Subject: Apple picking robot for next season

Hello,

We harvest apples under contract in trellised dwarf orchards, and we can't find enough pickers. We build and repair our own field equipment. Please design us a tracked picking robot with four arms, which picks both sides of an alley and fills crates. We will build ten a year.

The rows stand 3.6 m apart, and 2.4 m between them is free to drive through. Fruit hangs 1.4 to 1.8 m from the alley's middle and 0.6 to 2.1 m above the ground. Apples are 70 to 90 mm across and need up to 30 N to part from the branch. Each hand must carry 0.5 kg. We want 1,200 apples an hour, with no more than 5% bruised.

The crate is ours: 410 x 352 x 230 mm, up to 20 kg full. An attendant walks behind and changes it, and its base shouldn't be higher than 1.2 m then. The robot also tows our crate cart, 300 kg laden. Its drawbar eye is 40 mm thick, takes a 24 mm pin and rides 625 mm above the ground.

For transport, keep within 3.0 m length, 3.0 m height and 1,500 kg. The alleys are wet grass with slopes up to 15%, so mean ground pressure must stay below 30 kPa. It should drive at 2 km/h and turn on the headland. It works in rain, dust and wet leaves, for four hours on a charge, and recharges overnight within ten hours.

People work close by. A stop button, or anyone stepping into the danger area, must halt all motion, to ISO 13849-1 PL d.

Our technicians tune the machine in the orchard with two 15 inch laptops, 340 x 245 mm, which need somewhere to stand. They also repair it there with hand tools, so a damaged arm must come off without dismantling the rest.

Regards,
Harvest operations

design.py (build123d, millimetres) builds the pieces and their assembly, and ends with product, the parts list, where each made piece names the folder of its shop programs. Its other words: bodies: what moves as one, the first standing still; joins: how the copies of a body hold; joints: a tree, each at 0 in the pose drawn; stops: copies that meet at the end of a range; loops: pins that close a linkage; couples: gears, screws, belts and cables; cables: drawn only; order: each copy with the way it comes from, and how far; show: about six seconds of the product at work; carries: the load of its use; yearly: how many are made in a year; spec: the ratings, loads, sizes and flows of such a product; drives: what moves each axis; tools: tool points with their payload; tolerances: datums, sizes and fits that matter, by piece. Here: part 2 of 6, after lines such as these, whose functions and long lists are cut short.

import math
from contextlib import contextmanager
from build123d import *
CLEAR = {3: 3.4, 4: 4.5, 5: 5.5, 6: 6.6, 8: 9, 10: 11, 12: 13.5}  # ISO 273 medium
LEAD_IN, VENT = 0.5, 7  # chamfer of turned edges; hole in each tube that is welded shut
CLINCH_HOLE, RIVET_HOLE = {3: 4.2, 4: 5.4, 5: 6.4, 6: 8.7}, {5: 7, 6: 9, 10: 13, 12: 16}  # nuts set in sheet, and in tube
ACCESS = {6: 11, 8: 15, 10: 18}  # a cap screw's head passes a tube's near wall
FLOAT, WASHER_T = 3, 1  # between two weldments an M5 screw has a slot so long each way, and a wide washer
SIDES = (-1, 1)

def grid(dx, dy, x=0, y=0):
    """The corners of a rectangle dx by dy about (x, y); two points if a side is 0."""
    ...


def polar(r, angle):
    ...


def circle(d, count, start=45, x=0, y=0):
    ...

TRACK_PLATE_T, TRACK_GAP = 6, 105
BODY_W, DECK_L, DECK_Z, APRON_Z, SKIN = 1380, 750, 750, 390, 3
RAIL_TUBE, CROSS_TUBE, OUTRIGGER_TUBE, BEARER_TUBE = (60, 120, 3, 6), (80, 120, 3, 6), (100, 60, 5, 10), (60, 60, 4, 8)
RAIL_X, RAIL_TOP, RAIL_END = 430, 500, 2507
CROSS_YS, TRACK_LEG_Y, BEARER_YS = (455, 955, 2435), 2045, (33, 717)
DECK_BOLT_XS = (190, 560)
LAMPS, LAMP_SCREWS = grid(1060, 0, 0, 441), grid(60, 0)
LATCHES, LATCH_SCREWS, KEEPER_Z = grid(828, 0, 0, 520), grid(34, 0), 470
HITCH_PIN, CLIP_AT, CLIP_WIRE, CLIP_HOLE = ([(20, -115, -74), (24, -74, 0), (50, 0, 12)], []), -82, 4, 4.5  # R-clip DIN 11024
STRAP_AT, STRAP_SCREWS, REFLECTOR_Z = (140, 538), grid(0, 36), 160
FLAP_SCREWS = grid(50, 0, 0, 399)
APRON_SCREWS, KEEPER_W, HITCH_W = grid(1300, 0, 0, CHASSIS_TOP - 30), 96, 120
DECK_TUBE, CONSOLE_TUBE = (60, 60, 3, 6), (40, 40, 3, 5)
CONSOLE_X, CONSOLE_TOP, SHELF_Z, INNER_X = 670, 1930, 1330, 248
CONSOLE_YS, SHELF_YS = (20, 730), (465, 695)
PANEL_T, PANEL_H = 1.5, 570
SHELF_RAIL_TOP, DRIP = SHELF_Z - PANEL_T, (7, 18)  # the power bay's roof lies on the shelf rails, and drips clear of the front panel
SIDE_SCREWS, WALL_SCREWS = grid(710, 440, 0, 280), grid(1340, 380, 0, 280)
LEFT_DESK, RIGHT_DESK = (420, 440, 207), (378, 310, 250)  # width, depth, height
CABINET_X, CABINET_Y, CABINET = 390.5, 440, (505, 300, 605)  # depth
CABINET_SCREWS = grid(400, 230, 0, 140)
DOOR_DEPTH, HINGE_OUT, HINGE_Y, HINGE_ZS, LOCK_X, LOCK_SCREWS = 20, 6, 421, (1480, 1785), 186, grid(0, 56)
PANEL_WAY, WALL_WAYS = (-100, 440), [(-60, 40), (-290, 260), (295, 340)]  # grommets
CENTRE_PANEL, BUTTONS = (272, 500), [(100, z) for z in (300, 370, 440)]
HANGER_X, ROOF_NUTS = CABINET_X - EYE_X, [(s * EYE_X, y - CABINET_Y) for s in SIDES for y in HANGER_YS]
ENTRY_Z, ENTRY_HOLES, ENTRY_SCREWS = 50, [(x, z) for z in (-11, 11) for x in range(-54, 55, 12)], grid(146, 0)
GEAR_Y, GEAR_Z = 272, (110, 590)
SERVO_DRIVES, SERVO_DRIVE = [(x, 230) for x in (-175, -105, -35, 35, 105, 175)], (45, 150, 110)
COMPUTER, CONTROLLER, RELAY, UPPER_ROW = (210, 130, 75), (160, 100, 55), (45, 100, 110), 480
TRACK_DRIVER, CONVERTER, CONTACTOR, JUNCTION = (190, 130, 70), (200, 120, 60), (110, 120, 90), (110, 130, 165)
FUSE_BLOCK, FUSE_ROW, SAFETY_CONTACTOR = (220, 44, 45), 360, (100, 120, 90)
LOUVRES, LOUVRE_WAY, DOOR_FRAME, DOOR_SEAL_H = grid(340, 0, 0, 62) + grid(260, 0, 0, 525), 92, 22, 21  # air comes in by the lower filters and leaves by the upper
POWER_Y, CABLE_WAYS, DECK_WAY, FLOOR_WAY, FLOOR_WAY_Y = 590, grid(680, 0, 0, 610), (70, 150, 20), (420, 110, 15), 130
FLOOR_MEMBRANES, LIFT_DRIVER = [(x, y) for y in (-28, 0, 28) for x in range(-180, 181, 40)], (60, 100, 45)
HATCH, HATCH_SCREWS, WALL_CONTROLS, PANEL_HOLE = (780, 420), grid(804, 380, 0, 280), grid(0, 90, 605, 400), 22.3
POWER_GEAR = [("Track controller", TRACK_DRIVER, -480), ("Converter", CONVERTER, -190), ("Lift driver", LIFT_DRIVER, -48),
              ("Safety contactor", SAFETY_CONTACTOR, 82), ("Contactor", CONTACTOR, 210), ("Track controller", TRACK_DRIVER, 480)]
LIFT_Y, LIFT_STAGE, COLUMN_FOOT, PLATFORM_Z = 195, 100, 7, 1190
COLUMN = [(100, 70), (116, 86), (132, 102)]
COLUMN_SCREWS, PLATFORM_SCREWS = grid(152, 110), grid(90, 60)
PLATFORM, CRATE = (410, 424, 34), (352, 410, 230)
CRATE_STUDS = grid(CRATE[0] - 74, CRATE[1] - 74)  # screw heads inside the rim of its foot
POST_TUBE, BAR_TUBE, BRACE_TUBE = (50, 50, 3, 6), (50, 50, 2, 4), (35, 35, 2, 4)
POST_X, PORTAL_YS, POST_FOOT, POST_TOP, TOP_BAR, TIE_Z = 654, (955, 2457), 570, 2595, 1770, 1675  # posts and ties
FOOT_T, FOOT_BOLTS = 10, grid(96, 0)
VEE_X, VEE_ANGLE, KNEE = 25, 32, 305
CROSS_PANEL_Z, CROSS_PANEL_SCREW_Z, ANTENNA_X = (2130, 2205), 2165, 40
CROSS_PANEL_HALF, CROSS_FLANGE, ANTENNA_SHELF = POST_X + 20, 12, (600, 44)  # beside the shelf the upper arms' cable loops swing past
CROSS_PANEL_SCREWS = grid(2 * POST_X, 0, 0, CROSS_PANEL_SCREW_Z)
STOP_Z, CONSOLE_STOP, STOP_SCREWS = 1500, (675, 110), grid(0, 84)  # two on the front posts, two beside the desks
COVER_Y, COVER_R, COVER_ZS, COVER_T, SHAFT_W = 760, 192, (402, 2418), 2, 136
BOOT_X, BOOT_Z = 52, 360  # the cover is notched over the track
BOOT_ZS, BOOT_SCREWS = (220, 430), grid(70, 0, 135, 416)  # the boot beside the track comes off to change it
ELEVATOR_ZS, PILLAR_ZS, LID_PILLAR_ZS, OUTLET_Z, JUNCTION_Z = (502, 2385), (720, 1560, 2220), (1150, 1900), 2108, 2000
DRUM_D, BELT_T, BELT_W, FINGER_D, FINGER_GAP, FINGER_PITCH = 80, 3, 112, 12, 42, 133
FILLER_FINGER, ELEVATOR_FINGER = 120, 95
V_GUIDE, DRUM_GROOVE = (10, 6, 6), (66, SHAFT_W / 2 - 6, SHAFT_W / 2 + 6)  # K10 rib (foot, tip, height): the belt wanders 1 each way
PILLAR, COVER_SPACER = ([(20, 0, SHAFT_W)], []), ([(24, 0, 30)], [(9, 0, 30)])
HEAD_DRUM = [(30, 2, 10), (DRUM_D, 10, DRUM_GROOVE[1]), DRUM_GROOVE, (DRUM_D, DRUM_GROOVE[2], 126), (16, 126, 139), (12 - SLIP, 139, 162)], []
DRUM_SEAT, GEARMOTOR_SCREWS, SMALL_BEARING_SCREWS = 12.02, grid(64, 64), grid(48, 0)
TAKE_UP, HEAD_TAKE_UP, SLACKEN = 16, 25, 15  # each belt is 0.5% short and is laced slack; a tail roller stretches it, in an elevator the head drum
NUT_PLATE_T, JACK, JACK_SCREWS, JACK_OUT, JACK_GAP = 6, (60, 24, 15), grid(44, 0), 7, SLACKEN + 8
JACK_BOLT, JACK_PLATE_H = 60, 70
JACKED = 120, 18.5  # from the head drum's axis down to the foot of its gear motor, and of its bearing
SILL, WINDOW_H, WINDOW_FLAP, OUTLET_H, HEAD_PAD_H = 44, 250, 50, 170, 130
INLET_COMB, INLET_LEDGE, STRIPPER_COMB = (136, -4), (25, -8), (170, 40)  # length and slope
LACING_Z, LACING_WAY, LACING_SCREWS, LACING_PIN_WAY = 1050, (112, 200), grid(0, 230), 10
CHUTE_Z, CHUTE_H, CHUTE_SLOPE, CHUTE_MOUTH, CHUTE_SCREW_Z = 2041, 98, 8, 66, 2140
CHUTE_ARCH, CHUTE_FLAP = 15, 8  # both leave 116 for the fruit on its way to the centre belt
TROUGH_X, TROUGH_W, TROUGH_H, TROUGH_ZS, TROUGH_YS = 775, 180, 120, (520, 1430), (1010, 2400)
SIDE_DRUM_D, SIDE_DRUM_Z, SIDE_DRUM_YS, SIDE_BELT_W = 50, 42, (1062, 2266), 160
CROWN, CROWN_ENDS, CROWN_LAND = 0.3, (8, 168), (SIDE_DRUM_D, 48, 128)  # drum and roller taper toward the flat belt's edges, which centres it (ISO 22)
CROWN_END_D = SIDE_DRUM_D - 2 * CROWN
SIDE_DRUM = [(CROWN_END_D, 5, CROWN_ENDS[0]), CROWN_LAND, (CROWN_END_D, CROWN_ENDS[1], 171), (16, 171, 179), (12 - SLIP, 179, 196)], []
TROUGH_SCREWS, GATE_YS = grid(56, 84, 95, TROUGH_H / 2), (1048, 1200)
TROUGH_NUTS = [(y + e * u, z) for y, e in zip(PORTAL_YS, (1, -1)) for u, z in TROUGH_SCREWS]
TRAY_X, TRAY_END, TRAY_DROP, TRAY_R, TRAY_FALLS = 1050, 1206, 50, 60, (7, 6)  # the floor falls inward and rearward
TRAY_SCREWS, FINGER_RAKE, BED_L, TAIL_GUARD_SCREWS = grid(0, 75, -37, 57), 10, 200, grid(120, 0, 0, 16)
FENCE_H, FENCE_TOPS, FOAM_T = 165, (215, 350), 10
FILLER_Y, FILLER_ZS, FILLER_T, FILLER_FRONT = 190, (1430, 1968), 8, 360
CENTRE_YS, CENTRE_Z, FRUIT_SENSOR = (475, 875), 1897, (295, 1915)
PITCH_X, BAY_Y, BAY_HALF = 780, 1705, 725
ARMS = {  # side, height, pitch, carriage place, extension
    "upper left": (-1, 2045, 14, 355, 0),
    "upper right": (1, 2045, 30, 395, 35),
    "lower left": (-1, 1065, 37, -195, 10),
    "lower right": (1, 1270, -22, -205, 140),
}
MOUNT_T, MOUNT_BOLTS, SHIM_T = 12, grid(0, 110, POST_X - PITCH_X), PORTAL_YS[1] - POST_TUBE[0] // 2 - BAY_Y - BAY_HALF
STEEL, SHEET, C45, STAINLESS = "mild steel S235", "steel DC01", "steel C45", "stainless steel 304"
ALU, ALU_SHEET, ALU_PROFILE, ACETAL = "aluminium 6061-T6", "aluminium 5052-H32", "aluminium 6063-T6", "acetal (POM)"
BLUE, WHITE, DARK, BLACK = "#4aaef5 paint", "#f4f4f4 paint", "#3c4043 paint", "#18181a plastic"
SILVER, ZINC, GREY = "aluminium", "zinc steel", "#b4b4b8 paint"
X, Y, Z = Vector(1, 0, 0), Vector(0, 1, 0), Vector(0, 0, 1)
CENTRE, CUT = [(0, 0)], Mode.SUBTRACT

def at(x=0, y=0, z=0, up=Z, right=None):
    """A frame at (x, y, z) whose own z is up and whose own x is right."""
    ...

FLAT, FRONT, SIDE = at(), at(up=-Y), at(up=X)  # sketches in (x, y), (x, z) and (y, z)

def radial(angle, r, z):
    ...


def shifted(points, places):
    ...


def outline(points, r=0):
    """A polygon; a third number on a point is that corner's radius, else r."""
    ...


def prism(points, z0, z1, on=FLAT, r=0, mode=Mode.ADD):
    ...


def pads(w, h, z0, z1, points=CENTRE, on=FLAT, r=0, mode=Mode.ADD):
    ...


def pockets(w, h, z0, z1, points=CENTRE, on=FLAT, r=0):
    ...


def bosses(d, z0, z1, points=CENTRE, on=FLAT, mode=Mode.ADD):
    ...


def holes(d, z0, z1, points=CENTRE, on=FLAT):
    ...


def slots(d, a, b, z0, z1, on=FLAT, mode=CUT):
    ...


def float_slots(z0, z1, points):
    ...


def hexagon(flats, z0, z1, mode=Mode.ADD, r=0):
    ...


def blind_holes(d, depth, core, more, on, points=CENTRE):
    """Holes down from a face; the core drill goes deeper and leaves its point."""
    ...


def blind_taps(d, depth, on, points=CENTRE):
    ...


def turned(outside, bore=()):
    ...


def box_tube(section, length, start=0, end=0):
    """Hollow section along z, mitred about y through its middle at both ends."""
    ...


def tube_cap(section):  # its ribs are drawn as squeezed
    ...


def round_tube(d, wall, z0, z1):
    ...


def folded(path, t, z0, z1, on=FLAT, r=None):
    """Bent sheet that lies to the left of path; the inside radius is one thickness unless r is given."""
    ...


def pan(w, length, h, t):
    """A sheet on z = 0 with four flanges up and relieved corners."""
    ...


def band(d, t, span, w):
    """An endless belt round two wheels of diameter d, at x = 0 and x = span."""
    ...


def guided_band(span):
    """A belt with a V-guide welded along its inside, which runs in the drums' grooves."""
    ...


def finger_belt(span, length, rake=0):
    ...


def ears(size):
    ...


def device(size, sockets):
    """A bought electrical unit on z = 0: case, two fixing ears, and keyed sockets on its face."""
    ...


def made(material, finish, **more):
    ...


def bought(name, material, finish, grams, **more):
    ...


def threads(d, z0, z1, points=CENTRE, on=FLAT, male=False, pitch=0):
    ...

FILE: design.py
@made(C45, ZINC)
def make_hitch_pin():
    with BuildPart() as p:
        turned(*HITCH_PIN)
        holes(CLIP_HOLE, -12, 12, [(0, CLIP_AT)], SIDE)
    return p.part


@bought("R-clip 4 mm, for 16 to 20 mm pin, DIN11024, zinc-plated", "spring steel", ZINC, 18, flexible=True)
def make_hitch_clip():
    grip, loop, bend, y = (HITCH_PIN[0][0][0] + CLIP_WIRE) / 2 + 0.05, 2.4 * CLIP_WIRE, 2 * CLIP_WIRE, 3.2 * CLIP_WIRE
    x = math.sqrt((grip + bend) ** 2 - y**2)
    back = -x - math.sqrt((bend + loop) ** 2 - (y - loop) ** 2)
    f, g, tip = loop / (loop + bend), grip / (grip + bend), 34
    with BuildPart() as p:
        with BuildLine() as wire:
            arc = Line((tip, 0), (back, 0))
            for end in ((back - f * (x + back), loop + f * (y - loop)), (-g * x, g * y), (g * x, g * y), (x + 0.77 * bend, y - 0.64 * bend)):
                arc = TangentArc(arc @ 1, end, tangent=arc % 1)
        with BuildSketch(Plane((tip, 0, 0), z_dir=-X)):
            Circle(CLIP_WIRE / 2)
        sweep(path=wire.line)
    return p.part


@bought("round LED tail lamp 90 mm, 24 V 2 W", "PC", "#e0334c plastic", 110)
def make_tail_lamp():
    with BuildPart() as p:
        bosses(90, 0, 28)
        fillet(p.edges().sort_by(Axis.Z)[-1], 9)
        bosses(44, 28, 31)
        bosses(15, -14, 0)
        holes(CLEAR[4], 0, 28, LAMP_SCREWS)
        holes(9, 15, 28, LAMP_SCREWS)
    return p.part


@bought("toggle latch 90 x 45, zinc steel, 1000 N", "steel", ZINC, 120)
def make_toggle_latch():  # drawn shut, as one piece
    drop = KEEPER_Z - LATCHES[0][1]
    with BuildPart() as p:
        prism([(-23, -32), (23, -32), (23, 14), (9, 42), (-9, 42), (-23, 14)], 0, 3, r=4)
        pads(20, 66, 3, 18, [(0, 3)], r=5)
        pads(6, -drop - 24, 12, 18, [(0, (drop - 30) / 2)])
        pads(30, 6, 2, 18, [(0, drop - 3)])
        holes(CLEAR[4], 0, 3, LATCH_SCREWS)
    return p.part


@made(STEEL, GREY)
def make_latch_keeper():  # its tongue is welded between the rail's walls
    with BuildPart() as p:
        pads(KEEPER_W, 14, -TRACK_PLATE_T / 2, TRACK_PLATE_T / 2)
        pads(RAIL_TUBE[0] - 2 * RAIL_TUBE[2] - 0.2, 32, -TRACK_PLATE_T / 2, TRACK_PLATE_T / 2, [(RAIL_X - LATCHES[1][0], 16)])
    return p.part


@made("rubber EPDM", "#3d332e rubber")
def make_mud_flap():
    with BuildPart() as p:
        pads(170, 125, 0, 4, [(0, 352.5)], r=5)
        holes(CLEAR[5], 0, 4, FLAP_SCREWS)
    return p.part


@made(STEEL, ZINC)
def make_flap_strip():
    with BuildPart() as p:
        pads(160, 20, 0, TRACK_PLATE_T, [(0, FLAP_SCREWS[0][1])], r=3)
        holes(5, 0, TRACK_PLATE_T, FLAP_SCREWS)
    return p.part


@made("rubber EPDM", "#2c3032 rubber")
def make_earthing_strap():
    with BuildPart() as p:
        pads(42, 540, 0, 4, [(0, -242)], r=5)
        holes(CLEAR[5], 0, 4, STRAP_SCREWS)
    return p.part


@made(STEEL, WHITE)
def make_strap_plate():
    with BuildPart() as p:
        pads(58, 58, 0, SKIN, r=3)
        holes(CLEAR[5], 0, SKIN, STRAP_SCREWS)
    return p.part


@bought("self-adhesive triangular reflector 85 mm", "acrylic", "#f3dc8a plastic", 15)
def make_reflector():
    with BuildPart() as p:
        prism(circle(106, 3, 30), 0, 5, r=4)
    return p.part


# ---------------------------------------------------------------- deck and console
@made(STEEL, BLUE)
def make_deck_end():
    length = BODY_W - DECK_TUBE[0]
    with BuildPart() as p:
        box_tube(DECK_TUBE, length, 45, -45)
        for d, *wall in ((CLEAR[10], 0, 30), (ACCESS[10], -30, 0)):
            holes(d, *wall, [(SKIN, length / 2 + s * x) for s in SIDES for x in DECK_BOLT_XS], FRONT)
    return p.part


@made(STEEL, BLUE)
def make_deck_side():
    with BuildPart() as p:
        box_tube(DECK_TUBE, DECK_L - DECK_TUBE[0], 45, -45)
    return p.part


@made(STEEL, BLUE)
def make_deck_joist():
    with BuildPart() as p:
        box_tube(DECK_TUBE, DECK_L - 2 * DECK_TUBE[0])
        holes(VENT, 0, 30, [(0, 60)], FRONT)
    return p.part


DECK_BOLTS = [(s * x, y) for s in SIDES for x, y in zip(DECK_BOLT_XS, BEARER_YS)]
POWER_SCREWS = [hole for _, size, x in POWER_GEAR for hole in shifted(ears(size), [(x, POWER_Y)])]


@made(STEEL, BLUE)
def make_deck_plate():
    with BuildPart() as p:
        pads(BODY_W, DECK_L, 0, SKIN, [(0, DECK_L / 2)], r=3)
        holes(ACCESS[10], 0, SKIN, DECK_BOLTS)
        holes(CLINCH_HOLE[6], 0, SKIN, shifted(COLUMN_SCREWS, [(0, LIFT_Y)]))
        holes(CLINCH_HOLE[4], 0, SKIN, POWER_SCREWS)
        pockets(*DECK_WAY[:2], 0, SKIN, CABLE_WAYS, r=DECK_WAY[2])
    return p.part


@made(STEEL, BLUE)
def make_console_post():
    with BuildPart() as p:
        box_tube(CONSOLE_TUBE, CONSOLE_TOP - 20 - DECK_Z, 0, -45)
        holes(RIVET_HOLE[5], -20, 20, sorted({(0, z) for _, z in SIDE_SCREWS}), FRONT)
    return p.part


@made(STEEL, BLUE)
def make_wall_post():
    with BuildPart() as p:
        add(make_console_post())
        holes(RIVET_HOLE[5], -20, 0, sorted({(0, z) for _, z in WALL_SCREWS}), SIDE)
    return p.part


@made(STEEL, BLUE)
def make_top_rail():
    with BuildPart() as p:
        box_tube(CONSOLE_TUBE, CONSOLE_YS[1] - CONSOLE_YS[0], 45, -45)
    return p.part


@made(STEEL, BLUE)
def make_side_rail():
    with BuildPart() as p:
        box_tube(CONSOLE_TUBE, CONSOLE_YS[1] - CONSOLE_YS[0] - 40)
        holes(RIVET_HOLE[5], -20, 20, shifted(STOP_SCREWS, [(CONSOLE_STOP[0] - CONSOLE_X, CONSOLE_STOP[1] - 40)]), FRONT)
    return p.part


@made(STEEL, BLUE)
def make_shelf_rail():
    half = CONSOLE_X - 20
    with BuildPart() as p:
        box_tube(CONSOLE_TUBE, 2 * half)
        holes(RIVET_HOLE[6], -20, 0, sorted({(0, half + s * CABINET_X + x) for s in SIDES for x, _ in CABINET_SCREWS}), FRONT)
    return p.part


@made(STEEL, BLUE)
def make_shelf_post():
    with BuildPart() as p:
        box_tube(CONSOLE_TUBE, SHELF_RAIL_TOP - 40 - DECK_Z)
        holes(VENT, -20, 0, [(0, 40)], FRONT)
    return p.part


@made(STEEL, BLUE)
def make_shelf_arm():
    with BuildPart() as p:
        box_tube(CONSOLE_TUBE, SHELF_YS[0] - 20)
    return p.part


@made(SHEET, BLUE)
def make_console_wall():
    w, h = 2 * CONSOLE_X - 40, PANEL_H
    with BuildPart() as p:
        pads(w, h, 0, PANEL_T, [(0, h / 2)])
        holes(16, 0, PANEL_T, WALL_WAYS)
        holes(PANEL_HOLE, 0, PANEL_T, WALL_CONTROLS)
    return p.part


CABINET_NUTS = shifted(CABINET_SCREWS, grid(2 * CABINET_X, 0, 0, CABINET_Y))


@made(SHEET, BLUE)
def make_bay_roof():  # the cabinets are bedded on it in sealant
    half, notch, rear, front = BODY_W / 2 - 10, CONSOLE_X - 21, SHELF_YS[0] - 20, DECK_L + DRIP[0]
    with BuildPart() as p:
        folded([(front, -DRIP[1]), (front, 0), (rear, 0)], PANEL_T, -notch, notch, SIDE)
        prism([(-half, rear), (half, rear), (half, CONSOLE_YS[1] - 21), (-half, CONSOLE_YS[1] - 21)], -PANEL_T, 0)
        pockets(FLOOR_WAY[0] + 6, FLOOR_WAY[1] + 6, -PANEL_T, 0, grid(2 * CABINET_X, 0, 0, CABINET_Y + FLOOR_WAY_Y), r=FLOOR_WAY[2])
        holes(ACCESS[6], -PANEL_T, 0, CABINET_NUTS)
    return p.part


@made(ALU_SHEET, BLUE)
def make_front_panel():
    with BuildPart() as p:
        pads(BODY_W - 10, PANEL_H, 0, PANEL_T, [(0, PANEL_H / 2 + 2)], r=4)
        holes(CLEAR[5], 0, PANEL_T, WALL_SCREWS)
        pockets(*HATCH, 0, PANEL_T, [(0, 280)], r=15)
        holes(CLINCH_HOLE[5], 0, PANEL_T, HATCH_SCREWS)
    return p.part


@made(ALU_SHEET, BLUE)
def make_service_hatch():  # opens the power bay between the elevators
    with BuildPart() as p:
        pads(HATCH[0] + 48, HATCH[1] + 30, 0, PANEL_T, [(0, 280)], r=10)
        holes(CLEAR[5], 0, PANEL_T, HATCH_SCREWS)
        pockets(120, 6, 0, PANEL_T, [(x, z) for x in (-250, 250) for z in range(100, 220, 20)], r=2)
    return p.part


@bought("rubber edge protector, 410 long", "rubber EPDM", "black rubber", 14)
def make_deck_edging():  # a U-section, drawn without its lower lip
    w, length, r = DECK_WAY
    with BuildPart() as p:
        pads(w + 0.4, length + 0.4, -5, 0, r=r)
        pads(w + 12, length + 12, 0, 2, r=r + 6)
        pockets(w - 4, length - 4, -5, 2, r=r - 2)
    return p.part


@bought("key switch 22 mm, 2 NO, 60 V 6 A", "PA6", BLACK, 60, threads=threads(22, 0, -34, male=True, pitch=1.5))
def make_main_switch():  # in one piece, without its key
    with BuildPart() as p:
        turned([(22, -34, 0), (29, 0, 12)])
        pockets(2, 9, 6, 12)
    return p.part


@bought("sealed charging socket 22 mm with cap, 2 poles, 60 V 30 A", "PA6", BLACK, 30, threads=threads(22, 0, -34, male=True, pitch=1.5))
def make_charging_socket():
    with BuildPart() as p:
        turned([(22, -34, 0), (30, 0, 3), (26, 3, 18)])
    return p.part


@made(ALU_SHEET, BLUE)
def make_side_panel():
    with BuildPart() as p:
        pads(DECK_L - 10, PANEL_H, 0, PANEL_T, [(0, PANEL_H / 2 + 2)], r=4)
        holes(CLEAR[5], 0, PANEL_T, SIDE_SCREWS)
        pockets(120, 6, 0, PANEL_T, [(220, z) for z in range(380, 500, 20)], r=2)  # vents
    return p.part


@made(SHEET, BLUE)
def make_centre_panel():
    w, h = CENTRE_PANEL
    with BuildPart() as p:
        folded([(-w / 2, 34), (-w / 2, 0), (w / 2, 0), (w / 2, 34)], PANEL_T, 0, CABINET[2] - 2)
        pockets(2 * FILLER_HALF + 16, 2 * (CABINET[2] - h), -PANEL_T, 0, [(0, CABINET[2])], FRONT, 5)  # the centre belt passes here
        holes(PANEL_HOLE, -PANEL_T, 0, BUTTONS, FRONT)  # 22 mm panel holes
        holes(16, -PANEL_T, 0, [PANEL_WAY], FRONT)
    return p.part


@bought("panel nut M22 x 1.5", "PA6", BLACK, 3, threads=threads(22, 0, 7, pitch=1.5))
def make_panel_nut():
    with BuildPart() as p:
        hexagon(27, 0, 7)
        holes(22, 0, 7)
    return p.part


@bought("LED pilot lamp 22 mm, 24 V 0.5 W", "PC", "#23262e plastic", 20, threads=threads(22, 0, -34, male=True, pitch=1.5))
def make_pilot_lamp():
    with BuildPart() as p:
        turned([(22, -34, 0), (29, 0, 8), (22, 8, 14)])
    return p.part


def desk(w, deep, h):
    """A top on z = 0 with its front and both sides folded down."""
    gap = 2.5 * PANEL_T
    folded([(w / 2, -h), (w / 2, 0), (-w / 2, 0), (-w / 2, -h)], PANEL_T, -deep, -gap, FRONT)
    folded([(deep, 0), (0, 0), (0, -h)], PANEL_T, gap - w / 2, w / 2 - gap, SIDE)


@made(SHEET, BLUE)
def make_left_desk():
    with BuildPart() as p:
        desk(*LEFT_DESK)
    return p.part


@made(SHEET, BLUE)
def make_right_desk():
    with BuildPart() as p:
        desk(*RIGHT_DESK)
    return p.part


@bought("15 inch laptop", "aluminium", "#5c5a62 plastic", 1900, prop=True)
def make_laptop():
    with BuildPart() as p:
        pads(340, 225, 0, 16, [(0, 112.5)], r=8)
        pads(340, 245, -225, -217, [(0, 134)], FRONT, 6)
        pockets(320, 205, -218, -217, [(0, 140)], FRONT)
        pockets(290, 105, 15, 16, [(0, 145)])
        pockets(110, 65, 15, 16, [(0, 45)])
    return p.part


@bought("wireless router with radio remote receiver, 24 V 10 W", "ABS", "white plastic", 700)
def make_router():
    with BuildPart() as p:
        pads(240, 60, 0, 12, r=10)
        pads(240, 275, -18, 18, [(0, 142.5)], FRONT, 8)
    return p.part


@bought("laptop rucksack", "fabric", "#1b191c fabric", 1200, prop=True)
def make_rucksack():
    with BuildPart() as p:
        prism([(-145, 0, 35), (145, 0, 35), (150, 470, 70), (30, 505, 90), (-150, 455, 70)], -75, 75, FRONT)
        fillet(p.edges().group_by(Axis.Y)[0] + p.edges().group_by(Axis.Y)[-1], 30)
        pads(200, 280, 75, 90, [(0, 250)], FRONT, 40)
        folded([(-10, 480), (-10, 520), (70, 520), (70, 480)], 6, -12, 12, FRONT, 18)  # handle
    return p.part


@bought("sealed Ethernet plug", "PA6", "white plastic", 15)
def make_network_plug():
    with BuildPart() as p:
        turned([(12, 0, 15), (20, 15, 50)])
    return p.part


@bought("wireless mouse", "ABS", BLACK, 80, prop=True)
def make_mouse():
    with BuildPart() as p:
        pads(100, 60, 0, 32, r=29)
        fillet(p.edges().group_by(Axis.Z)[-1], 24)
    return p.part


# ---------------------------------------------------------------- cabinets and electrics
@made(SHEET, BLUE)
def make_cabinet_shell():
    w, deep, h = CABINET
    with BuildPart() as p:
        folded([(w / 2 - DOOR_FRAME, 0), (w / 2, 0), (w / 2, deep), (-w / 2, deep), (-w / 2, 0), (DOOR_FRAME - w / 2, 0)], PANEL_T, SKIN, h - SKIN)
        pockets(126, 46, -deep, PANEL_T - deep, [(0, ENTRY_Z)], FRONT, 4)
        holes(CLINCH_HOLE[3], -deep, PANEL_T - deep, shifted(ENTRY_SCREWS, [(0, ENTRY_Z)]), FRONT)
        pockets(LOUVRE_WAY, LOUVRE_WAY, -deep, PANEL_T - deep, LOUVRES, FRONT, 2)
    return p.part


@made(SHEET, BLUE)
def make_door_ledge():  # completes the frame that the door's seal presses on
    with BuildPart() as p:
        pads(CABINET[0] - 2 * DOOR_FRAME, DOOR_FRAME, 0, PANEL_T)
    return p.part


@bought("self-adhesive filter louvre for a 92 x 92 cut-out, IP54", "ABS", "#c8cacc plastic", 60)
def make_filter_louvre():
    with BuildPart() as p:
        pads(112, 112, 0, 8, r=5)
        pads(LOUVRE_WAY - 1, LOUVRE_WAY - 1, -12, 0, r=3)
        for z in range(-40, 30, 12):
            prism([(z, 8), (z + 7, 8), (z + 17, -12), (z + 10, -12)], -40, 40, SIDE, mode=CUT)
    return p.part


@made(STEEL, BLUE)
def make_cabinet_floor():
    w, deep, _ = CABINET
    with BuildPart() as p:
        pads(w, deep, 0, SKIN, [(0, deep / 2)], r=3)
        holes(CLEAR[6], 0, SKIN, CABINET_SCREWS)
        pockets(*FLOOR_WAY[:2], 0, SKIN, [(0, FLOOR_WAY_Y)], r=FLOOR_WAY[2])  # shut by the floor entry
    return p.part


@made(STEEL, BLUE)
def make_cabinet_roof():
    w, deep, _ = CABINET
    with BuildPart() as p:
        pads(w, deep, 0, SKIN, [(0, deep / 2)], r=3)
        holes(CLINCH_HOLE[6], 0, SKIN, ROOF_NUTS)
    return p.part


CABINET_GEAR = {-1: [("Motion controller", CONTROLLER, -40), ("Safety relay", RELAY, 150)], 1: [("Vision computer", COMPUTER, 0)]}


def cabinet_gear(s):
    return [("Servo drive", SERVO_DRIVE, *place) for place in SERVO_DRIVES] + [("Fuse block", FUSE_BLOCK, 0, FUSE_ROW)] + [(*row, UPPER_ROW) for row in CABINET_GEAR[s]]


def gear_screws(s):
    return [hole for _, size, *place in cabinet_gear(s) for hole in shifted(ears(size), [place])]


@made(SHEET, BLUE)
def make_gear_plate():
    back = CABINET[1] - PANEL_T
    with BuildPart() as p:
        folded([(-215, back), (-215, GEAR_Y), (215, GEAR_Y), (215, back)], COVER_T, *GEAR_Z)
        holes(CLINCH_HOLE[4], -GEAR_Y - COVER_T, -GEAR_Y, sorted({*gear_screws(-1), *gear_screws(1)}), FRONT)
    return p.part


@made(SHEET, BLUE)
def make_cabinet_door():
    w, _, h = CABINET
    with BuildPart() as p:
        pan(w, h - 2, DOOR_DEPTH, PANEL_T)
        holes(PANEL_HOLE, 0, PANEL_T, [(LOCK_X - CABINET_X, 0)])  # 22 mm panel hole
        holes(CLINCH_HOLE[3], 0, PANEL_T, shifted(LOCK_SCREWS, [(LOCK_X - CABINET_X, 0)]))
    return p.part


@bought("self-adhesive hollow door seal 12 x 21, 2100 long", "rubber EPDM", "black rubber", 160)
def make_door_seal():  # drawn solid, and at its free height into door and frame
    w, _, h = CABINET
    span = [(PANEL_T + DOOR_DEPTH + s * DOOR_SEAL_H) / 2 for s in SIDES]
    with BuildPart() as p:
        pads(w - 10, h - 12, *span, r=20)
        pockets(w - 34, h - 36, *span, r=8)
    return p.part


HINGE, LOCK = "weld-on lift-off block hinge 12 x 60", "quarter-turn cabinet lock with wing handle and detent"


@bought(HINGE, STEEL, BLUE, 110)
def make_hinge_pin_half():
    with BuildPart() as p:
        slots(2 * HINGE_OUT, (0, 0), (0, 42), -30, 0, mode=Mode.ADD)
        bosses(6, 0, 22)
    return p.part


@bought(HINGE, STEEL, BLUE, 55)
def make_hinge_eye_half():
    with BuildPart() as p:
        slots(2 * HINGE_OUT, (0, 0), (0, 12), 0, 30, mode=Mode.ADD)
        holes(6.1, 0, 24)
    return p.part


@bought(LOCK, "zinc", "chrome", 70)
def make_lock_body():
    with BuildPart() as p:
        pads(28, 76, 0, 4, r=6)
        bosses(22, -DOOR_DEPTH, 0)
        holes(12.1, -DOOR_DEPTH, 4)
        holes(CLEAR[3], 0, 4, LOCK_SCREWS)
    return p.part


TONGUE_Z, TONGUE_T, TONGUE_FLAT = -DOOR_DEPTH - PANEL_T - 0.3, 2, 30  # the tongue passes behind the flange


@bought(LOCK, "zinc", "chrome", 45, threads=threads(5, TONGUE_Z - TONGUE_T + 0.2, TONGUE_Z + 9))
def make_lock_handle():
    with BuildPart() as p:
        bosses(12, TONGUE_Z, 4)
        bosses(22, 4, 10)
        pads(7, 40, 10, 24, r=3)
        pockets(2.1, 8.1, 6, 24)  # keyhole
        pads(8, 8, TONGUE_Z - TONGUE_T + 0.2, TONGUE_Z)
        holes(5, TONGUE_Z - TONGUE_T, TONGUE_Z + 9)
    return p.part


@bought(LOCK, "brass", "chrome", 16)
def make_lock_keys():
    with BuildPart() as p:
        pads(2, 8, 6, 28)
        bosses(22, -1, 1, [(0, 36), (-34, 36)], SIDE)
        pads(30, 8, -1, 1, [(-56, 36)], SIDE, 2)
        with Locations((0, -17, 36)):
            Torus(11, 1.2)
    return p.part


@made(STEEL, ZINC)
def make_lock_tongue():  # its bent tip is the ramp that draws the door onto its seal
    u, v = polar(14, 20)
    with BuildPart() as p:
        folded([(-10, 0), (TONGUE_FLAT, 0), (TONGUE_FLAT + u, v)], TONGUE_T, -10, 10, FRONT)
        pockets(8.2, 8.2, 0, TONGUE_T)
    return p.part


@bought("lifting eye bolt M6, eye 20", "steel", ZINC, 50, threads=threads(6, 0, -10, male=True))
def make_lifting_eye():
    with BuildPart() as p:
        bosses(20, 0, 6)
        bosses(6, -10, 0)
        with Locations(at(0, 0, 19, Y)):
            Torus(14, 4)
    return p.part


BACK_ENTRY = "membrane cable entry plate, twenty pierce-through grommets with strain relief, IP65"
FLOOR_ENTRY = "push-in membrane cable entry plate for a 420 x 110 cut-out, pierce-through grommets with strain relief, IP65"


def pierce(piece, w, h):
    """Each cable pierces its own membrane, which closes round it; the spare ones stay shut."""
    plate = Plane(PLACES[piece][0])
    for lead in CABLES:
        way = [plate.to_local_coords(Vector(*place)) for _, place, _ in lead["through"]]
        for a, b in zip(way, way[1:]):
            if a.Z * b.Z < 0 and all(abs(v.X) < w / 2 and abs(v.Y) < h / 2 for v in (a, b)):
                holes(lead["d"], -6, 6, [(a.X, a.Y)])


def cable_entry(piece):
    pads(160, 60, 0, 6, r=6)
    holes(CLEAR[3], 0, 6, ENTRY_SCREWS)
    pierce(piece, 160, 60)


def floor_entry(piece):  # drawn without its lower lip
    w, length, r = FLOOR_WAY
    pads(w + 0.4, length + 0.4, -4, 0, r=r)
    pads(w + 12, length + 12, 0, 2, r=r + 6)
    pierce(piece, w, length)


@bought(BACK_ENTRY, "rubber EPDM", "black rubber", 90)
def make_left_cable_entry():
    with BuildPart() as p:
        cable_entry("Left cable entry")
    return p.part


@bought(BACK_ENTRY, "rubber EPDM", "black rubber", 90)
def make_right_cable_entry():
    with BuildPart() as p:
        cable_entry("Right cable entry")
    return p.part


@bought(FLOOR_ENTRY, "rubber EPDM", "black rubber", 330)
def make_left_floor_entry():
    with BuildPart() as p:
        floor_entry("Left floor entry")
    return p.part


@bought(FLOOR_ENTRY, "rubber EPDM", "black rubber", 330)
def make_right_floor_entry():
    with BuildPart() as p:
        floor_entry("Right floor entry")
    return p.part


SOCKET_H = 10
DRIVE_SOCKETS = [(0, -55), (-10, 15), (10, 15), (-10, 55), (10, 55)]  # motor, 48 V, home sensor, CAN in and out
CONTROL_SOCKETS = [(x, y) for y in (-25, 0, 25) for x in range(-50, 51, 20)]
FUSE_SOCKETS = [(x, 0) for x in range(-90, 91, 30)]
RELAY_SOCKETS, LIFT_SOCKETS = [(x, y) for y in (-36, -12, 12, 36) for x in (-10, 10)], [(12, 30), (-12, -30)]
POWER_SOCKETS = [(x, y) for y in (-30, 30) for x in range(-40, 41, 20)]


@bought("servo drive 48 V 400 W, 30 A peak, CAN, safe torque off, brake output, home input", "aluminium", "#2a2c30 plastic", 750)
def make_servo_drive():
    with BuildPart() as p:
        device(SERVO_DRIVE, DRIVE_SOCKETS)
    return p.part


@bought("fanless vision computer 24 V 60 W, six USB 3, CAN, Ethernet", "aluminium", SILVER, 2400)
def make_vision_computer():
    with BuildPart() as p:
        device(COMPUTER, CONTROL_SOCKETS)
    return p.part


@bought("motion controller 24 V 10 W, CAN, Ethernet, lamp outputs, and separately fed fused 24 V power outputs, 60 A in all", "aluminium", "#50545a plastic", 700)
def make_motion_controller():
    with BuildPart() as p:
        device(CONTROLLER, CONTROL_SOCKETS)
    return p.part


@bought("two-channel safety relay 24 V 3 W, inputs for the stop buttons and for two scanners' OSSD pairs, manual reset", "PA6", "#e8c020 plastic", 300)
def make_safety_relay():
    with BuildPart() as p:
        device(RELAY, RELAY_SOCKETS)
    return p.part


@bought("brushless traction controller 48 V, 120 A peak, CAN, brake output, IP65", "aluminium", SILVER, 2300)
def make_track_controller():
    with BuildPart() as p:
        device(TRACK_DRIVER, POWER_SOCKETS)
    return p.part


@bought("DC converter 48 V to 24 V, 1500 W, fused outputs, IP65", "aluminium", SILVER, 2200)
def make_converter():
    with BuildPart() as p:
        device(CONVERTER, POWER_SOCKETS)
    return p.part

@bought("reversing DC motor driver, H-bridge 24 V 10 A, Hall sensor and end switch inputs, CAN, IP65", "aluminium", SILVER, 350)
def make_lift_driver():
    with BuildPart() as p:
        device(LIFT_DRIVER, LIFT_SOCKETS)
    return p.part


@bought("battery disconnect unit 48 V 400 A, 800 A peak, IP65: fuses, precharge, main contactor, two drive contactors in series", "PA6-GF30 V0", BLACK, 2300)
def make_contactor():
    with BuildPart() as p:
        device(CONTACTOR, POWER_SOCKETS)
    return p.part


@bought("two safety contactors in series, 24 V DC 63 A, mirror contacts, IP65", "PA6-GF30 V0", "#e8c020 plastic", 1100)
def make_safety_contactor():
    with BuildPart() as p:
        device(SAFETY_CONTACTOR, POWER_SOCKETS)
    return p.part


@bought("two-pole busbar and fuse block 58 V 200 A, six 30 A ways", "PA6-GF30 V0", BLACK, 450)
def make_fuse_block():
    with BuildPart() as p:
        device(FUSE_BLOCK, FUSE_SOCKETS)
    return p.part


@bought("four-channel brushless conveyor driver 24 V 4 x 5 A, CAN, sensor input, sealed case", "aluminium", BLACK, 1300)
def make_conveyor_driver():
    with BuildPart() as p:
        device(JUNCTION, POWER_SOCKETS)
    return p.part


STOP_STATION = "emergency stop switch in a box, 40 mm head, twist release, 2 NC"


@bought(STOP_STATION, "PC", "#e8c020 plastic", 150)
def make_stop_box():
    with BuildPart() as p:
        pads(48, 68, 0, 50, r=6)
        pads(30, 98, 0, 4, r=4)
        bosses(30, 50, 60)
        holes(16.1, 45, 60)
        bosses(12, 34, 46, [(13, 22)], FRONT)  # gland
        holes(CLEAR[5], 0, 4, STOP_SCREWS)
    return p.part


@bought(STOP_STATION, "PA6", "red plastic", 15)
def make_stop_button():
    with BuildPart() as p:
        bosses(40, 65, 80)
        fillet(p.edges().sort_by(Axis.Z)[-1], 7)
        bosses(16, 50, 65)
    return p.part


@bought("GNSS smart antenna 44 mm with receiver, USB 5 V 0.5 W, stud mount", "ASA", "#45484e plastic", 60, threads=threads(5, 0, -8, male=True))
def make_antenna():
    with BuildPart() as p:
        bosses(44, 0, 22)
        fillet(p.edges().sort_by(Axis.Z)[-1], 4)
        bosses(5, -8, 0)
    return p.part


# ---------------------------------------------------------------- crate lift
LIFT = "three-stage lifting column 24 V 40 W, 800 N, stroke 200, motor with self-locking lead screw, Hall sensors, end switches and hand crank socket"
PLATFORM_TOP = PLATFORM_Z + PLATFORM[2]
STAGE_L = PLATFORM_TOP - SKIN - DECK_Z - COLUMN_FOOT - 2 * LIFT_STAGE


@bought(LIFT, "aluminium", GREY, 3600)
def make_column_base():
    with BuildPart() as p:
        pads(172, 130, -COLUMN_FOOT, 0, r=8)
        pads(*COLUMN[0], 0, STAGE_L - 14, r=8)
        holes(CLEAR[6], -COLUMN_FOOT, 0, COLUMN_SCREWS)
        pads(20, 10, 0, 16, [(-60, 59)])  # socket
        bosses(12, 0, 12, [(0, 58)])  # a key in here winds it down without power, which frees the crate and the doors
        pockets(6, 6, 2, 12, [(0, 58)])
    return p.part


@bought(LIFT, "aluminium", GREY, 1100)
def make_column_middle():
    with BuildPart() as p:
        pads(*COLUMN[1], 0, STAGE_L - 14, r=8)
        pockets(COLUMN[0][0] + 0.2, COLUMN[0][1] + 0.2, 0, STAGE_L, r=8)
    return p.part


@bought(LIFT, "aluminium", GREY, 1600, threads=threads(6, STAGE_L, STAGE_L - 12, PLATFORM_SCREWS))
def make_column_top():
    with BuildPart() as p:
        pads(*COLUMN[2], 0, STAGE_L, r=8)
        pockets(COLUMN[1][0] + 0.2, COLUMN[1][1] + 0.2, 0, STAGE_L - 14, r=8)
        holes(6, STAGE_L - 12, STAGE_L, PLATFORM_SCREWS)
    return p.part


@made(STEEL, WHITE)
def make_platform():
    with BuildPart() as p:
        pan(*PLATFORM, SKIN)
        holes(CLEAR[6], 0, SKIN, PLATFORM_SCREWS)
        holes(CLINCH_HOLE[5], 0, SKIN, CRATE_STUDS)
    return p.part


@bought("vented fruit crate 410 x 352 x 230", "PP", "#f6f1e8 plastic", 1400, prop=True)
def make_crate():
    w, length, h = CRATE
    with BuildPart() as p:
        pads(w - 16, length - 16, 0, h, r=12)
        for z in (0, 48, 93, 138, h - 48):  # ribs
            pads(w - 4, length - 4, z, z + 4, r=14)
        pads(w, length, h - 12, h, r=16)
        pads(24, 24, 0, h - 12, grid(w - 30, length - 30), r=8)
        pockets(w - 22, length - 22, 9, h, r=10)
        pockets(w - 60, length - 60, 0, 6, r=10)
        for on in (FRONT, SIDE):
            pockets(110, 20, -length, length, [(0, h - 28)], on, 8)
            pockets(7, 28, -length, length, [(x, 29) for x in range(-126, 127, 18)], on)
    return p.part


# ---------------------------------------------------------------- white frame
@made(STEEL, WHITE)
def make_portal_post():
    levels = sorted({arm[1] for arm in ARMS.values()})
    with BuildPart() as p:
        box_tube(POST_TUBE, POST_TOP - POST_FOOT)
        holes(RIVET_HOLE[10], -25, 0, [(0, z + v - POST_FOOT) for z in levels for _, v in MOUNT_BOLTS], FRONT)
        for d, *wall in ((CLEAR[8], 0, 25), (ACCESS[8], -25, 0)):
            holes(d, *wall, [(0, z - POST_FOOT) for z in PILLAR_ZS], FRONT)
        holes(RIVET_HOLE[6], -25, 0, [(0, CROSS_PANEL_SCREW_Z - POST_FOOT)], FRONT)
        holes(RIVET_HOLE[5], 0, 25, shifted(STOP_SCREWS, [(0, STOP_Z - POST_FOOT)]), FRONT)
    return p.part


@made(STEEL, WHITE)
def make_post_foot():
    with BuildPart() as p:
        pads(136, 76, 0, FOOT_T, r=8)
        holes(CLEAR[12], 0, FOOT_T, FOOT_BOLTS)
    return p.part


@made(STEEL, WHITE)
def make_top_bar():
    with BuildPart() as p:
        box_tube(BAR_TUBE, TOP_BAR)
    return p.part


@made(STEEL, WHITE)
def make_top_runner():
    with BuildPart() as p:
        box_tube(BAR_TUBE, 2 * BAY_HALF + SHIM_T)
        holes(VENT, 0, 25, [(0, 60)], FRONT)
    return p.part


@made(STEEL, WHITE)
def make_portal_tie():
    with BuildPart() as p:
        box_tube(BAR_TUBE, 2 * POST_X - 50)
        holes(VENT, 0, 25, [(0, 60)], FRONT)
    return p.part


@made(STEEL, WHITE)
def make_vee_brace():
    with BuildPart() as p:
        box_tube(BRACE_TUBE, (POST_TOP - TIE_Z - 25) / math.cos(math.radians(VEE_ANGLE)), VEE_ANGLE, VEE_ANGLE)
        holes(VENT, 0, 20, [(0, 80)], SIDE)
    return p.part


@made(STEEL, WHITE)
def make_knee_brace():
    with BuildPart() as p:
        box_tube(BRACE_TUBE, KNEE * math.sqrt(2), -45, 45)
        holes(VENT, 0, 20, [(0, 80)], SIDE)
    return p.part


def take_up_window(x, y):
    """Room for the head of a side roller's screw."""
    slots(18, (x - TAKE_UP, y), (x + SLACKEN, y), -TRACK_PLATE_T, TRACK_PLATE_T)


@made(STEEL, WHITE)
def make_trough_bracket():  # x runs from the post's middle into the bay
    with BuildPart() as p:
        prism([(-19, 64), (53, 64), (53, 4), (138, 4), (138, 116), (25, 170), (-19, 170)], -TRACK_PLATE_T / 2, TRACK_PLATE_T / 2, r=5)
        float_slots(-TRACK_PLATE_T, TRACK_PLATE_T, TROUGH_SCREWS)
        take_up_window(SIDE_DRUM_YS[0] - PORTAL_YS[0], SIDE_DRUM_Z)
    return p.part


@bought("ribbed plug for square tube 50 x 2", "LDPE", BLACK, 14)
def make_bar_plug():
    with BuildPart() as p:
        tube_cap(BAR_TUBE)
    return p.part


@made(SHEET, BLUE)
def make_cross_panel():
    (low, top), (length, width) = CROSS_PANEL_Z, ANTENNA_SHELF
    with BuildPart() as p:
        folded([(width, top), (0, top), (0, low)], COVER_T, -CROSS_PANEL_HALF, CROSS_PANEL_HALF, SIDE)
        pockets(CROSS_PANEL_HALF, width, top - COVER_T, top, grid(length + CROSS_PANEL_HALF, 0, 0, CROSS_FLANGE + width / 2), r=6)
        holes(CLEAR[6], -COVER_T, 0, CROSS_PANEL_SCREWS, FRONT)
        holes(CLINCH_HOLE[5], top - COVER_T, top, [(ANTENNA_X, 24)])
    return p.part


# ---------------------------------------------------------------- conveyors
GEARMOTOR = "flat brushless gear motor 24 V 60 W, 30:1, 5 N m, Hall sensors"
SMALL_BEARING = "two-bolt flange bearing, sealed 12 x 32 x 10 insert with grub screws"


@bought(GEARMOTOR, "aluminium", "#a9adb5 paint", 2100)
def make_gearmotor():
    with BuildPart() as p:
        prism([(-40, 40, 6), (-40, -120, 30), (40, -120, 30), (40, 40, 6)], 0, 42)
        pockets(64, 64, 39, 42, r=16)  # the seam round the output's cover
        pads(56, 56, 39, 48, r=14)
        bosses(52, 48, 56)
        bosses(70, 42, 95, [(0, -82)])
        fillet(p.edges().sort_by(Axis.Z)[-1], 5)
        holes(48, 93, 95, [(0, -82)])
        bosses(16, 112, 132, [(0, 62)], FRONT)  # socket
        holes(12.1, 0, 30)
        holes(CLEAR[5], 0, 42, GEARMOTOR_SCREWS)
    return p.part


@bought(GEARMOTOR, "steel", "bright steel", 60)
def make_gearmotor_shaft():
    with BuildPart() as p:
        turned([(12, -38, 30)])
        pockets(4, 12, -38, -10, [(7, 0)])
    return p.part


@bought(SMALL_BEARING, "zinc", ZINC, 70)
def make_small_bearing_housing():
    with BuildPart() as p:
        slots(16, *SMALL_BEARING_SCREWS, 0, 6, mode=Mode.ADD)
        bosses(37, 0, 11)
        holes(18.1, 0, 11)
        holes(CLEAR[5], 0, 6, SMALL_BEARING_SCREWS)
    return p.part


@bought(SMALL_BEARING, "bearing steel", "bright steel", 16, threads=threads(3, 9, 6, on=radial(90, 0, 13.7)))
def make_small_bearing_insert():
    with BuildPart() as p:
        round_tube(18, 3, 1, 16)
        holes(3, 0, 10, on=radial(90, 0, 13.7))
    return p.part


def drum_bore(d, start):
    """The reamed seat of the gear motor's shaft, and the set screw that bears on its flat."""
    blind_holes(DRUM_SEAT, 42 - start, 11.8, 2, at(z=start, up=-Z))
    holes(6, -d / 2, 0, on=radial(0, d / 2, 22))


@made(ALU, SILVER)
def make_head_drum():
    with BuildPart() as p:
        turned(*HEAD_DRUM)
        drum_bore(DRUM_D, 2)
    return p.part


@made(ALU, SILVER)
def make_side_drum():
    with BuildPart() as p:
        turned(*SIDE_DRUM)
        drum_bore(SIDE_DRUM_D, 5)
    return p.part


TROUGH_IN = TROUGH_W - 2 * COVER_T
TAIL_ROLLER = f"conveyor roller {DRUM_D} x {SHAFT_W}, grooved for a K10 V-guide, sealed bearings, axle tapped M8"
SIDE_ROLLER = f"conveyor roller {SIDE_DRUM_D} x {TROUGH_IN}, crowned, sealed bearings, axle tapped M8"


def roller_axle(w):
    bosses(14, 0, w)
    holes(8, 0, 16)
    holes(8, w - 16, w)


@bought(TAIL_ROLLER, "steel", ZINC, 520)
def make_tail_roller():
    with BuildPart() as p:
        turned([(DRUM_D, 6, DRUM_GROOVE[1]), DRUM_GROOVE, (DRUM_D, DRUM_GROOVE[2], SHAFT_W - 6)], [(14.1, 6, SHAFT_W - 6)])
    return p.part


@bought(TAIL_ROLLER, "steel", ZINC, 150, threads=threads(8, 0, 16) + threads(8, SHAFT_W, SHAFT_W - 16))
def make_tail_axle():
    with BuildPart() as p:
        roller_axle(SHAFT_W)
    return p.part


@bought(SIDE_ROLLER, "steel", ZINC, 430)
def make_side_roller():
    with BuildPart() as p:
        turned([(CROWN_END_D, 6, CROWN_ENDS[0]), CROWN_LAND, (CROWN_END_D, CROWN_ENDS[1], TROUGH_IN - 6)], [(14.1, 6, TROUGH_IN - 6)])
    return p.part


@bought(SIDE_ROLLER, "steel", ZINC, 220, threads=threads(8, 0, 16) + threads(8, TROUGH_IN, TROUGH_IN - 16))
def make_side_axle():
    with BuildPart() as p:
        roller_axle(TROUGH_IN)
    return p.part


@bought("food-grade conveyor belt 112 x 4007 with soft welded fingers and K10 V-guide, closed by a lacing pin", "rubber", "#26231f rubber", 2900)
def make_elevator_belt():
    with BuildPart() as p:
        finger_belt(ELEVATOR_ZS[1] - ELEVATOR_ZS[0], ELEVATOR_FINGER, FINGER_RAKE)  # rising fruit lies against the belt
    return p.part


@bought("food-grade conveyor belt 112 x 1330 with soft welded fingers and K10 V-guide, closed by a lacing pin", "rubber", "#26231f rubber", 1070)
def make_filler_belt():
    with BuildPart() as p:
        finger_belt(FILLER_ZS[1] - FILLER_ZS[0], FILLER_FINGER)
    return p.part


@bought("food-grade conveyor belt 112 x 1055 with K10 V-guide, closed by a lacing pin", "rubber", "#26231f rubber", 500)
def make_centre_belt():
    with BuildPart() as p:
        guided_band(CENTRE_YS[1] - CENTRE_YS[0])
    return p.part


@bought("food-grade conveyor belt 160 x 2560, closed by a lacing pin", "rubber", "#2c6fc0 rubber", 1450)
def make_side_belt():
    with BuildPart() as p:
        band(SIDE_DRUM_D, BELT_T, SIDE_DRUM_YS[1] - SIDE_DRUM_YS[0], SIDE_BELT_W)
    return p.part


def drum_holes(head, tail, z0, z1, on=FLAT, motor=True, bearing=True, d=CLINCH_HOLE[5]):
    """In a conveyor's wall: the head drum's hole with its gear motor's or bearing's screws, and the tail roller's take-up slot."""
    holes(22, z0, z1, [head], on)
    holes(d, z0, z1, shifted(GEARMOTOR_SCREWS * motor + SMALL_BEARING_SCREWS * bearing, [head]), on)
    way = (Vector(*head) - Vector(*tail)).normalized()
    slots(8.5, tuple(Vector(*tail) - way * TAKE_UP)[:2], tuple(Vector(*tail) + way * SLACKEN)[:2], z0, z1, on)


@made(ALU, SILVER)
def make_pillar():
    with BuildPart() as p:
        turned(*PILLAR)
        blind_taps(8, 20, at(up=-Z))
        blind_taps(8, 20, at(z=SHAFT_W))
    return p.part


@made(ALU, SILVER)
def make_cover_spacer():
    with BuildPart() as p:
        turned(*COVER_SPACER)
    return p.part


def cover_plate(front):
    """x runs outward from the elevator's middle, y is the height."""
    bosses(2 * COVER_R, 0, COVER_T, [(0, COVER_ZS[1])])
    prism([(-COVER_R, BOOT_Z), (BOOT_X + 18, BOOT_Z), (BOOT_X + 18, COVER_ZS[0], 6), (COVER_R, COVER_ZS[0]), (COVER_R, COVER_ZS[1]), (-COVER_R, COVER_ZS[1])], 0, COVER_T)
    for d, places in ((22, CENTRE), (CLEAR[5], SMALL_BEARING_SCREWS if front else GEARMOTOR_SCREWS)):
        for x, z in shifted(places, [(0, ELEVATOR_ZS[1])]):
            slots(d, (x, z - SLACKEN), (x, z + HEAD_TAKE_UP), 0, COVER_T)
    holes(CLEAR[8], 0, COVER_T, [(0, z) for z in PILLAR_ZS + LID_PILLAR_ZS + ELEVATOR_ZS[:1]])
    holes(CLINCH_HOLE[5], 0, COVER_T, [(CHUTE_SCREWS[1][0] - POST_X, CHUTE_SCREW_Z)] + shifted(JACK_SCREWS, [(0, jack_height(front))]) + BOOT_SCREWS)


def jack_height(front):
    return ELEVATOR_ZS[1] - JACKED[front] - JACK_GAP


@made(ALU, SILVER)
def make_jack_block():  # its bolt lifts one end of the head drum, to tension and track the belt
    w, deep, h = JACK
    with BuildPart() as p:
        pads(w, deep, -h / 2, h / 2, r=3)
        holes(6, -h, h, [(0, deep / 2 - JACK_OUT)])
        holes(CLEAR[5], -deep, deep, JACK_SCREWS, FRONT)
    return p.part


@made(STAINLESS, "stainless steel")
def make_jack_plate():  # spreads the rear jack's thrust over the cover
    with BuildPart() as p:
        pads(JACK[0], JACK_PLATE_H, 0, COVER_T, [(0, (JACK[2] - JACK_PLATE_H) / 2)], r=3)
        holes(CLEAR[5], 0, COVER_T, JACK_SCREWS)
        holes(ACCESS[8], 0, COVER_T, [(0, PILLAR_ZS[-1] - jack_height(False))])
    return p.part


@made(STEEL, ZINC)
def make_motor_nut_plate():
    with BuildPart() as p:
        pads(80, 80, 0, NUT_PLATE_T, r=6)
        holes(40, 0, NUT_PLATE_T)
        holes(5, 0, NUT_PLATE_T, GEARMOTOR_SCREWS)
    return p.part


@made(STEEL, ZINC)
def make_bearing_nut_plate():
    with BuildPart() as p:
        pads(66, 36, 0, NUT_PLATE_T, r=6)
        holes(20, 0, NUT_PLATE_T)
        holes(5, 0, NUT_PLATE_T, SMALL_BEARING_SCREWS)
    return p.part


@made(SHEET, BLUE)
def make_cover_face():
    with BuildPart() as p:
        cover_plate(False)
    return p.part


@made(SHEET, BLUE)
def make_cover_back():
    with BuildPart() as p:
        cover_plate(True)
        holes(CLINCH_HOLE[5], 0, COVER_T, TRAY_NUTS)
        holes(LACING_PIN_WAY, 0, COVER_T, [(-(DRUM_D + BELT_T) / 2, LACING_Z)])  # in line with the belt's lacing, beside the post
    return p.part


HEEL_ANGLE = 64  # water and leaves fall out between boot and heel
SILLS = [z - TRAY_DROP + SILL for z in TROUGH_ZS]


def rolled_rim(angle, w):
    revolve(FRONT * outline([(COVER_R - COVER_T, 0), (COVER_R, 0), (COVER_R, w), (COVER_R - COVER_T, w)]), Axis.Z, angle)


@made(SHEET, BLUE)
def make_cover_arch():
    with BuildPart() as p:
        rolled_rim(180, SHAFT_W)
    return p.part


@made(SHEET, BLUE)
def make_cover_heel():
    with BuildPart() as p:
        rolled_rim(HEEL_ANGLE, CHUTE_W)
    return p.part


@made(SHEET, BLUE)
def make_boot_cheek():  # laps a cover plate
    foot, top = BOOT_ZS
    with BuildPart() as p:
        slots(2 * COVER_R, (0, COVER_ZS[0]), (0, COVER_ZS[1]), 0, COVER_T, mode=Mode.ADD)
        prism([(BOOT_X, foot), (2 * COVER_R, foot), (2 * COVER_R, top), (BOOT_X, top, 6)], 0, COVER_T, mode=Mode.INTERSECT)
        holes(CLEAR[6], 0, COVER_T, BOOT_SCREWS)
    return p.part


@made(SHEET, BLUE)
def make_boot_wall():
    with BuildPart() as p:
        pads(BOOT_Z - 1 - BOOT_ZS[0], CHUTE_W, 0, COVER_T, [((BOOT_Z - 1 + BOOT_ZS[0]) / 2, CHUTE_W / 2)])
    return p.part


@made(SHEET, BLUE)
def make_cover_outer_wall():
    with BuildPart() as p:
        pads(SHAFT_W, COVER_ZS[1] - COVER_ZS[0], 0, COVER_T, [(0, sum(COVER_ZS) / 2)])
        pockets(SHAFT_W - 8, WINDOW_H, 0, COVER_T, [(0, z + WINDOW_H / 2) for z in SILLS], r=6)  # fruit rolls in from the trays
    return p.part


@made("rubber EPDM", "black rubber")
def make_window_flap():  # a window's soft top edge
    with BuildPart() as p:
        pads(SHAFT_W - 12, WINDOW_FLAP + 30, 0, SKIN, [(0, 15 - WINDOW_FLAP / 2)], r=6)
    return p.part


@made(SHEET, BLUE)
def make_cover_inner_wall():  # with the floor over the track
    with BuildPart() as p:
        folded([(-COVER_R, COVER_ZS[1]), (-COVER_R, BOOT_Z), (BOOT_X + COVER_T, BOOT_Z)], COVER_T, 0, SHAFT_W)
        pockets(OUTLET_H, SHAFT_W - 8, -COVER_R, COVER_T - COVER_R, [(OUTLET_Z + OUTLET_H / 2, SHAFT_W / 2)], SIDE, 10)
        holes(CLINCH_HOLE[4], -COVER_R, COVER_T - COVER_R, [(JUNCTION_Z + v, SHAFT_W / 2) for _, v in ears(JUNCTION)], SIDE)
        pockets(*LACING_WAY[::-1], -COVER_R, COVER_T - COVER_R, [(LACING_Z, SHAFT_W / 2)], SIDE, 10)
        holes(CLINCH_HOLE[4], -COVER_R, COVER_T - COVER_R, [(LACING_Z + v, SHAFT_W / 2) for _, v in LACING_SCREWS], SIDE)
    return p.part


@made(ALU_SHEET, BLUE)
def make_lacing_hatch():  # the belt is opened and drawn out here
    with BuildPart() as p:
        pads(LACING_WAY[0] + 20, LACING_WAY[1] + 50, 0, PANEL_T, r=8)
        holes(CLEAR[4], 0, PANEL_T, LACING_SCREWS)
    return p.part


def comb(length, slope):
    """Two tines that stand between the belt's fingers."""
    folded([(0, -24), (0, 0), polar(length, slope)], COVER_T, -FINGER_GAP / 2 - 10, FINGER_GAP / 2 + 10)
    pockets(300, FINGER_GAP - 20, -2 * COVER_T, COVER_T, [(170, 0)], Rot(0, 0, slope) * FRONT, 5)


@made(SHEET, BLUE)
def make_stripper_comb():  # takes the fruit off the descending fingers
    with BuildPart() as p:
        comb(*STRIPPER_COMB)
    return p.part


@made(SHEET, BLUE)
def make_inlet_comb():  # the lower tray's fruit waits on it, above the tail roller's axis, until the next row of fingers lifts it off
    with BuildPart() as p:
        comb(*INLET_COMB)
    return p.part


@made(SHEET, BLUE)
def make_inlet_ledge():  # leads the upper tray's fruit onto the fingers, and lets rising fruit pass
    with BuildPart() as p:
        folded([(0, -24), (0, 0), polar(*INLET_LEDGE)], COVER_T, 6 - SHAFT_W / 2, SHAFT_W / 2 - 6)
    return p.part


@made("foam", "#30343a foam")
def make_head_pad():  # keeps the fruit that comes over the head on the fingers, down to the outlet
    with BuildPart() as p:
        pads(SHAFT_W - 6, HEAD_PAD_H, 0, FOAM_T, [(0, HEAD_PAD_H / 2)], r=5)
    return p.part


CHUTE_END = POST_X - COVER_R
CHUTE_RISE = (CHUTE_END - CHUTE_MOUTH) * math.tan(math.radians(CHUTE_SLOPE))
CHUTE_W, CHUTE_SCREWS = SHAFT_W + 2 * COVER_T, grid(2 * CHUTE_END + 24, 0, 0, CHUTE_SCREW_Z)


@made(SHEET, BLUE)
def make_chute_cheek():
    low, high = CHUTE_Z + CHUTE_RISE, CHUTE_Z + CHUTE_RISE + CHUTE_H
    edge = [(CHUTE_MOUTH - CHUTE_ARCH, CHUTE_Z + CHUTE_ARCH, 10), (CHUTE_MOUTH, CHUTE_Z), (CHUTE_END, low), (CHUTE_END + 22, low, 4), (CHUTE_END + 22, high, 4), (CHUTE_END, high), (CHUTE_MOUTH, CHUTE_Z + CHUTE_H)]
    with BuildPart() as p:
        prism(edge + [(-x, *rest) for x, *rest in edge[::-1]], 0, COVER_T)
        float_slots(0, COVER_T, CHUTE_SCREWS)
    return p.part


@made(SHEET, BLUE)
def make_chute_floor():
    length = CHUTE_END - CHUTE_MOUTH
    with BuildPart() as p:
        pads(length, CHUTE_W + WASHER_T, 0, COVER_T, [(length / 2, 0)])
    return p.part


@made("rubber EPDM", "black rubber")
def make_chute_liner():  # its free end is the flap that eases the fruit onto the centre belt
    length = CHUTE_END - CHUTE_MOUTH
    with BuildPart() as p:
        pads(length + CHUTE_FLAP, CHUTE_W - 10, 0, 4, [((length - CHUTE_FLAP) / 2, 0)], r=6)
    return p.part


def trough(s):
    half = TROUGH_W / 2
    inner, outer = (sorted((0, e * half)) for e in (-s, s))
    folded([(-half, TROUGH_H), (-half, 0), (half, 0), (half, TROUGH_H)], COVER_T, -TROUGH_YS[1], -TROUGH_YS[0], FRONT)
    for wall in (inner, outer):
        drum_holes((SIDE_DRUM_YS[1], SIDE_DRUM_Z), (SIDE_DRUM_YS[0], SIDE_DRUM_Z), *wall, SIDE, wall is inner, wall is outer)
    pockets(18, TROUGH_H, *outer, [(SIDE_DRUM_YS[1], SIDE_DRUM_Z + TROUGH_H / 2)], SIDE)  # the drum's journal drops in here
    pockets(GATE_YS[1] - GATE_YS[0], 108, *outer, [(sum(GATE_YS) / 2, TROUGH_H)], SIDE, 8)  # the fruit leaves here
    holes(CLINCH_HOLE[5], *inner, TROUGH_NUTS, SIDE)
    holes(CLINCH_HOLE[5], 0, COVER_T, shifted(TAIL_GUARD_SCREWS, [(0, TROUGH_YS[0])]))


@made(SHEET, BLUE)
def make_left_trough():
    with BuildPart() as p:
        trough(-1)
    return p.part


@made(SHEET, BLUE)
def make_right_trough():
    with BuildPart() as p:
        trough(1)
    return p.part


@made(SHEET, BLUE)
def make_plough():  # sweeps the fruit off the belt into the tray
    half = TROUGH_IN / 2
    with BuildPart() as p:
        folded([(-half, half + 25), (-half, half), (half - COVER_T, COVER_T - half), (half - COVER_T, -half - 25)], COVER_T, -22, 22)
    return p.part


@made(SHEET, BLUE)
def make_belt_bed():  # under the plough only: where the fruit lands, the belt hangs free and gives
    with BuildPart() as p:
        pads(TROUGH_IN, BED_L, 0, PANEL_T)
    return p.part
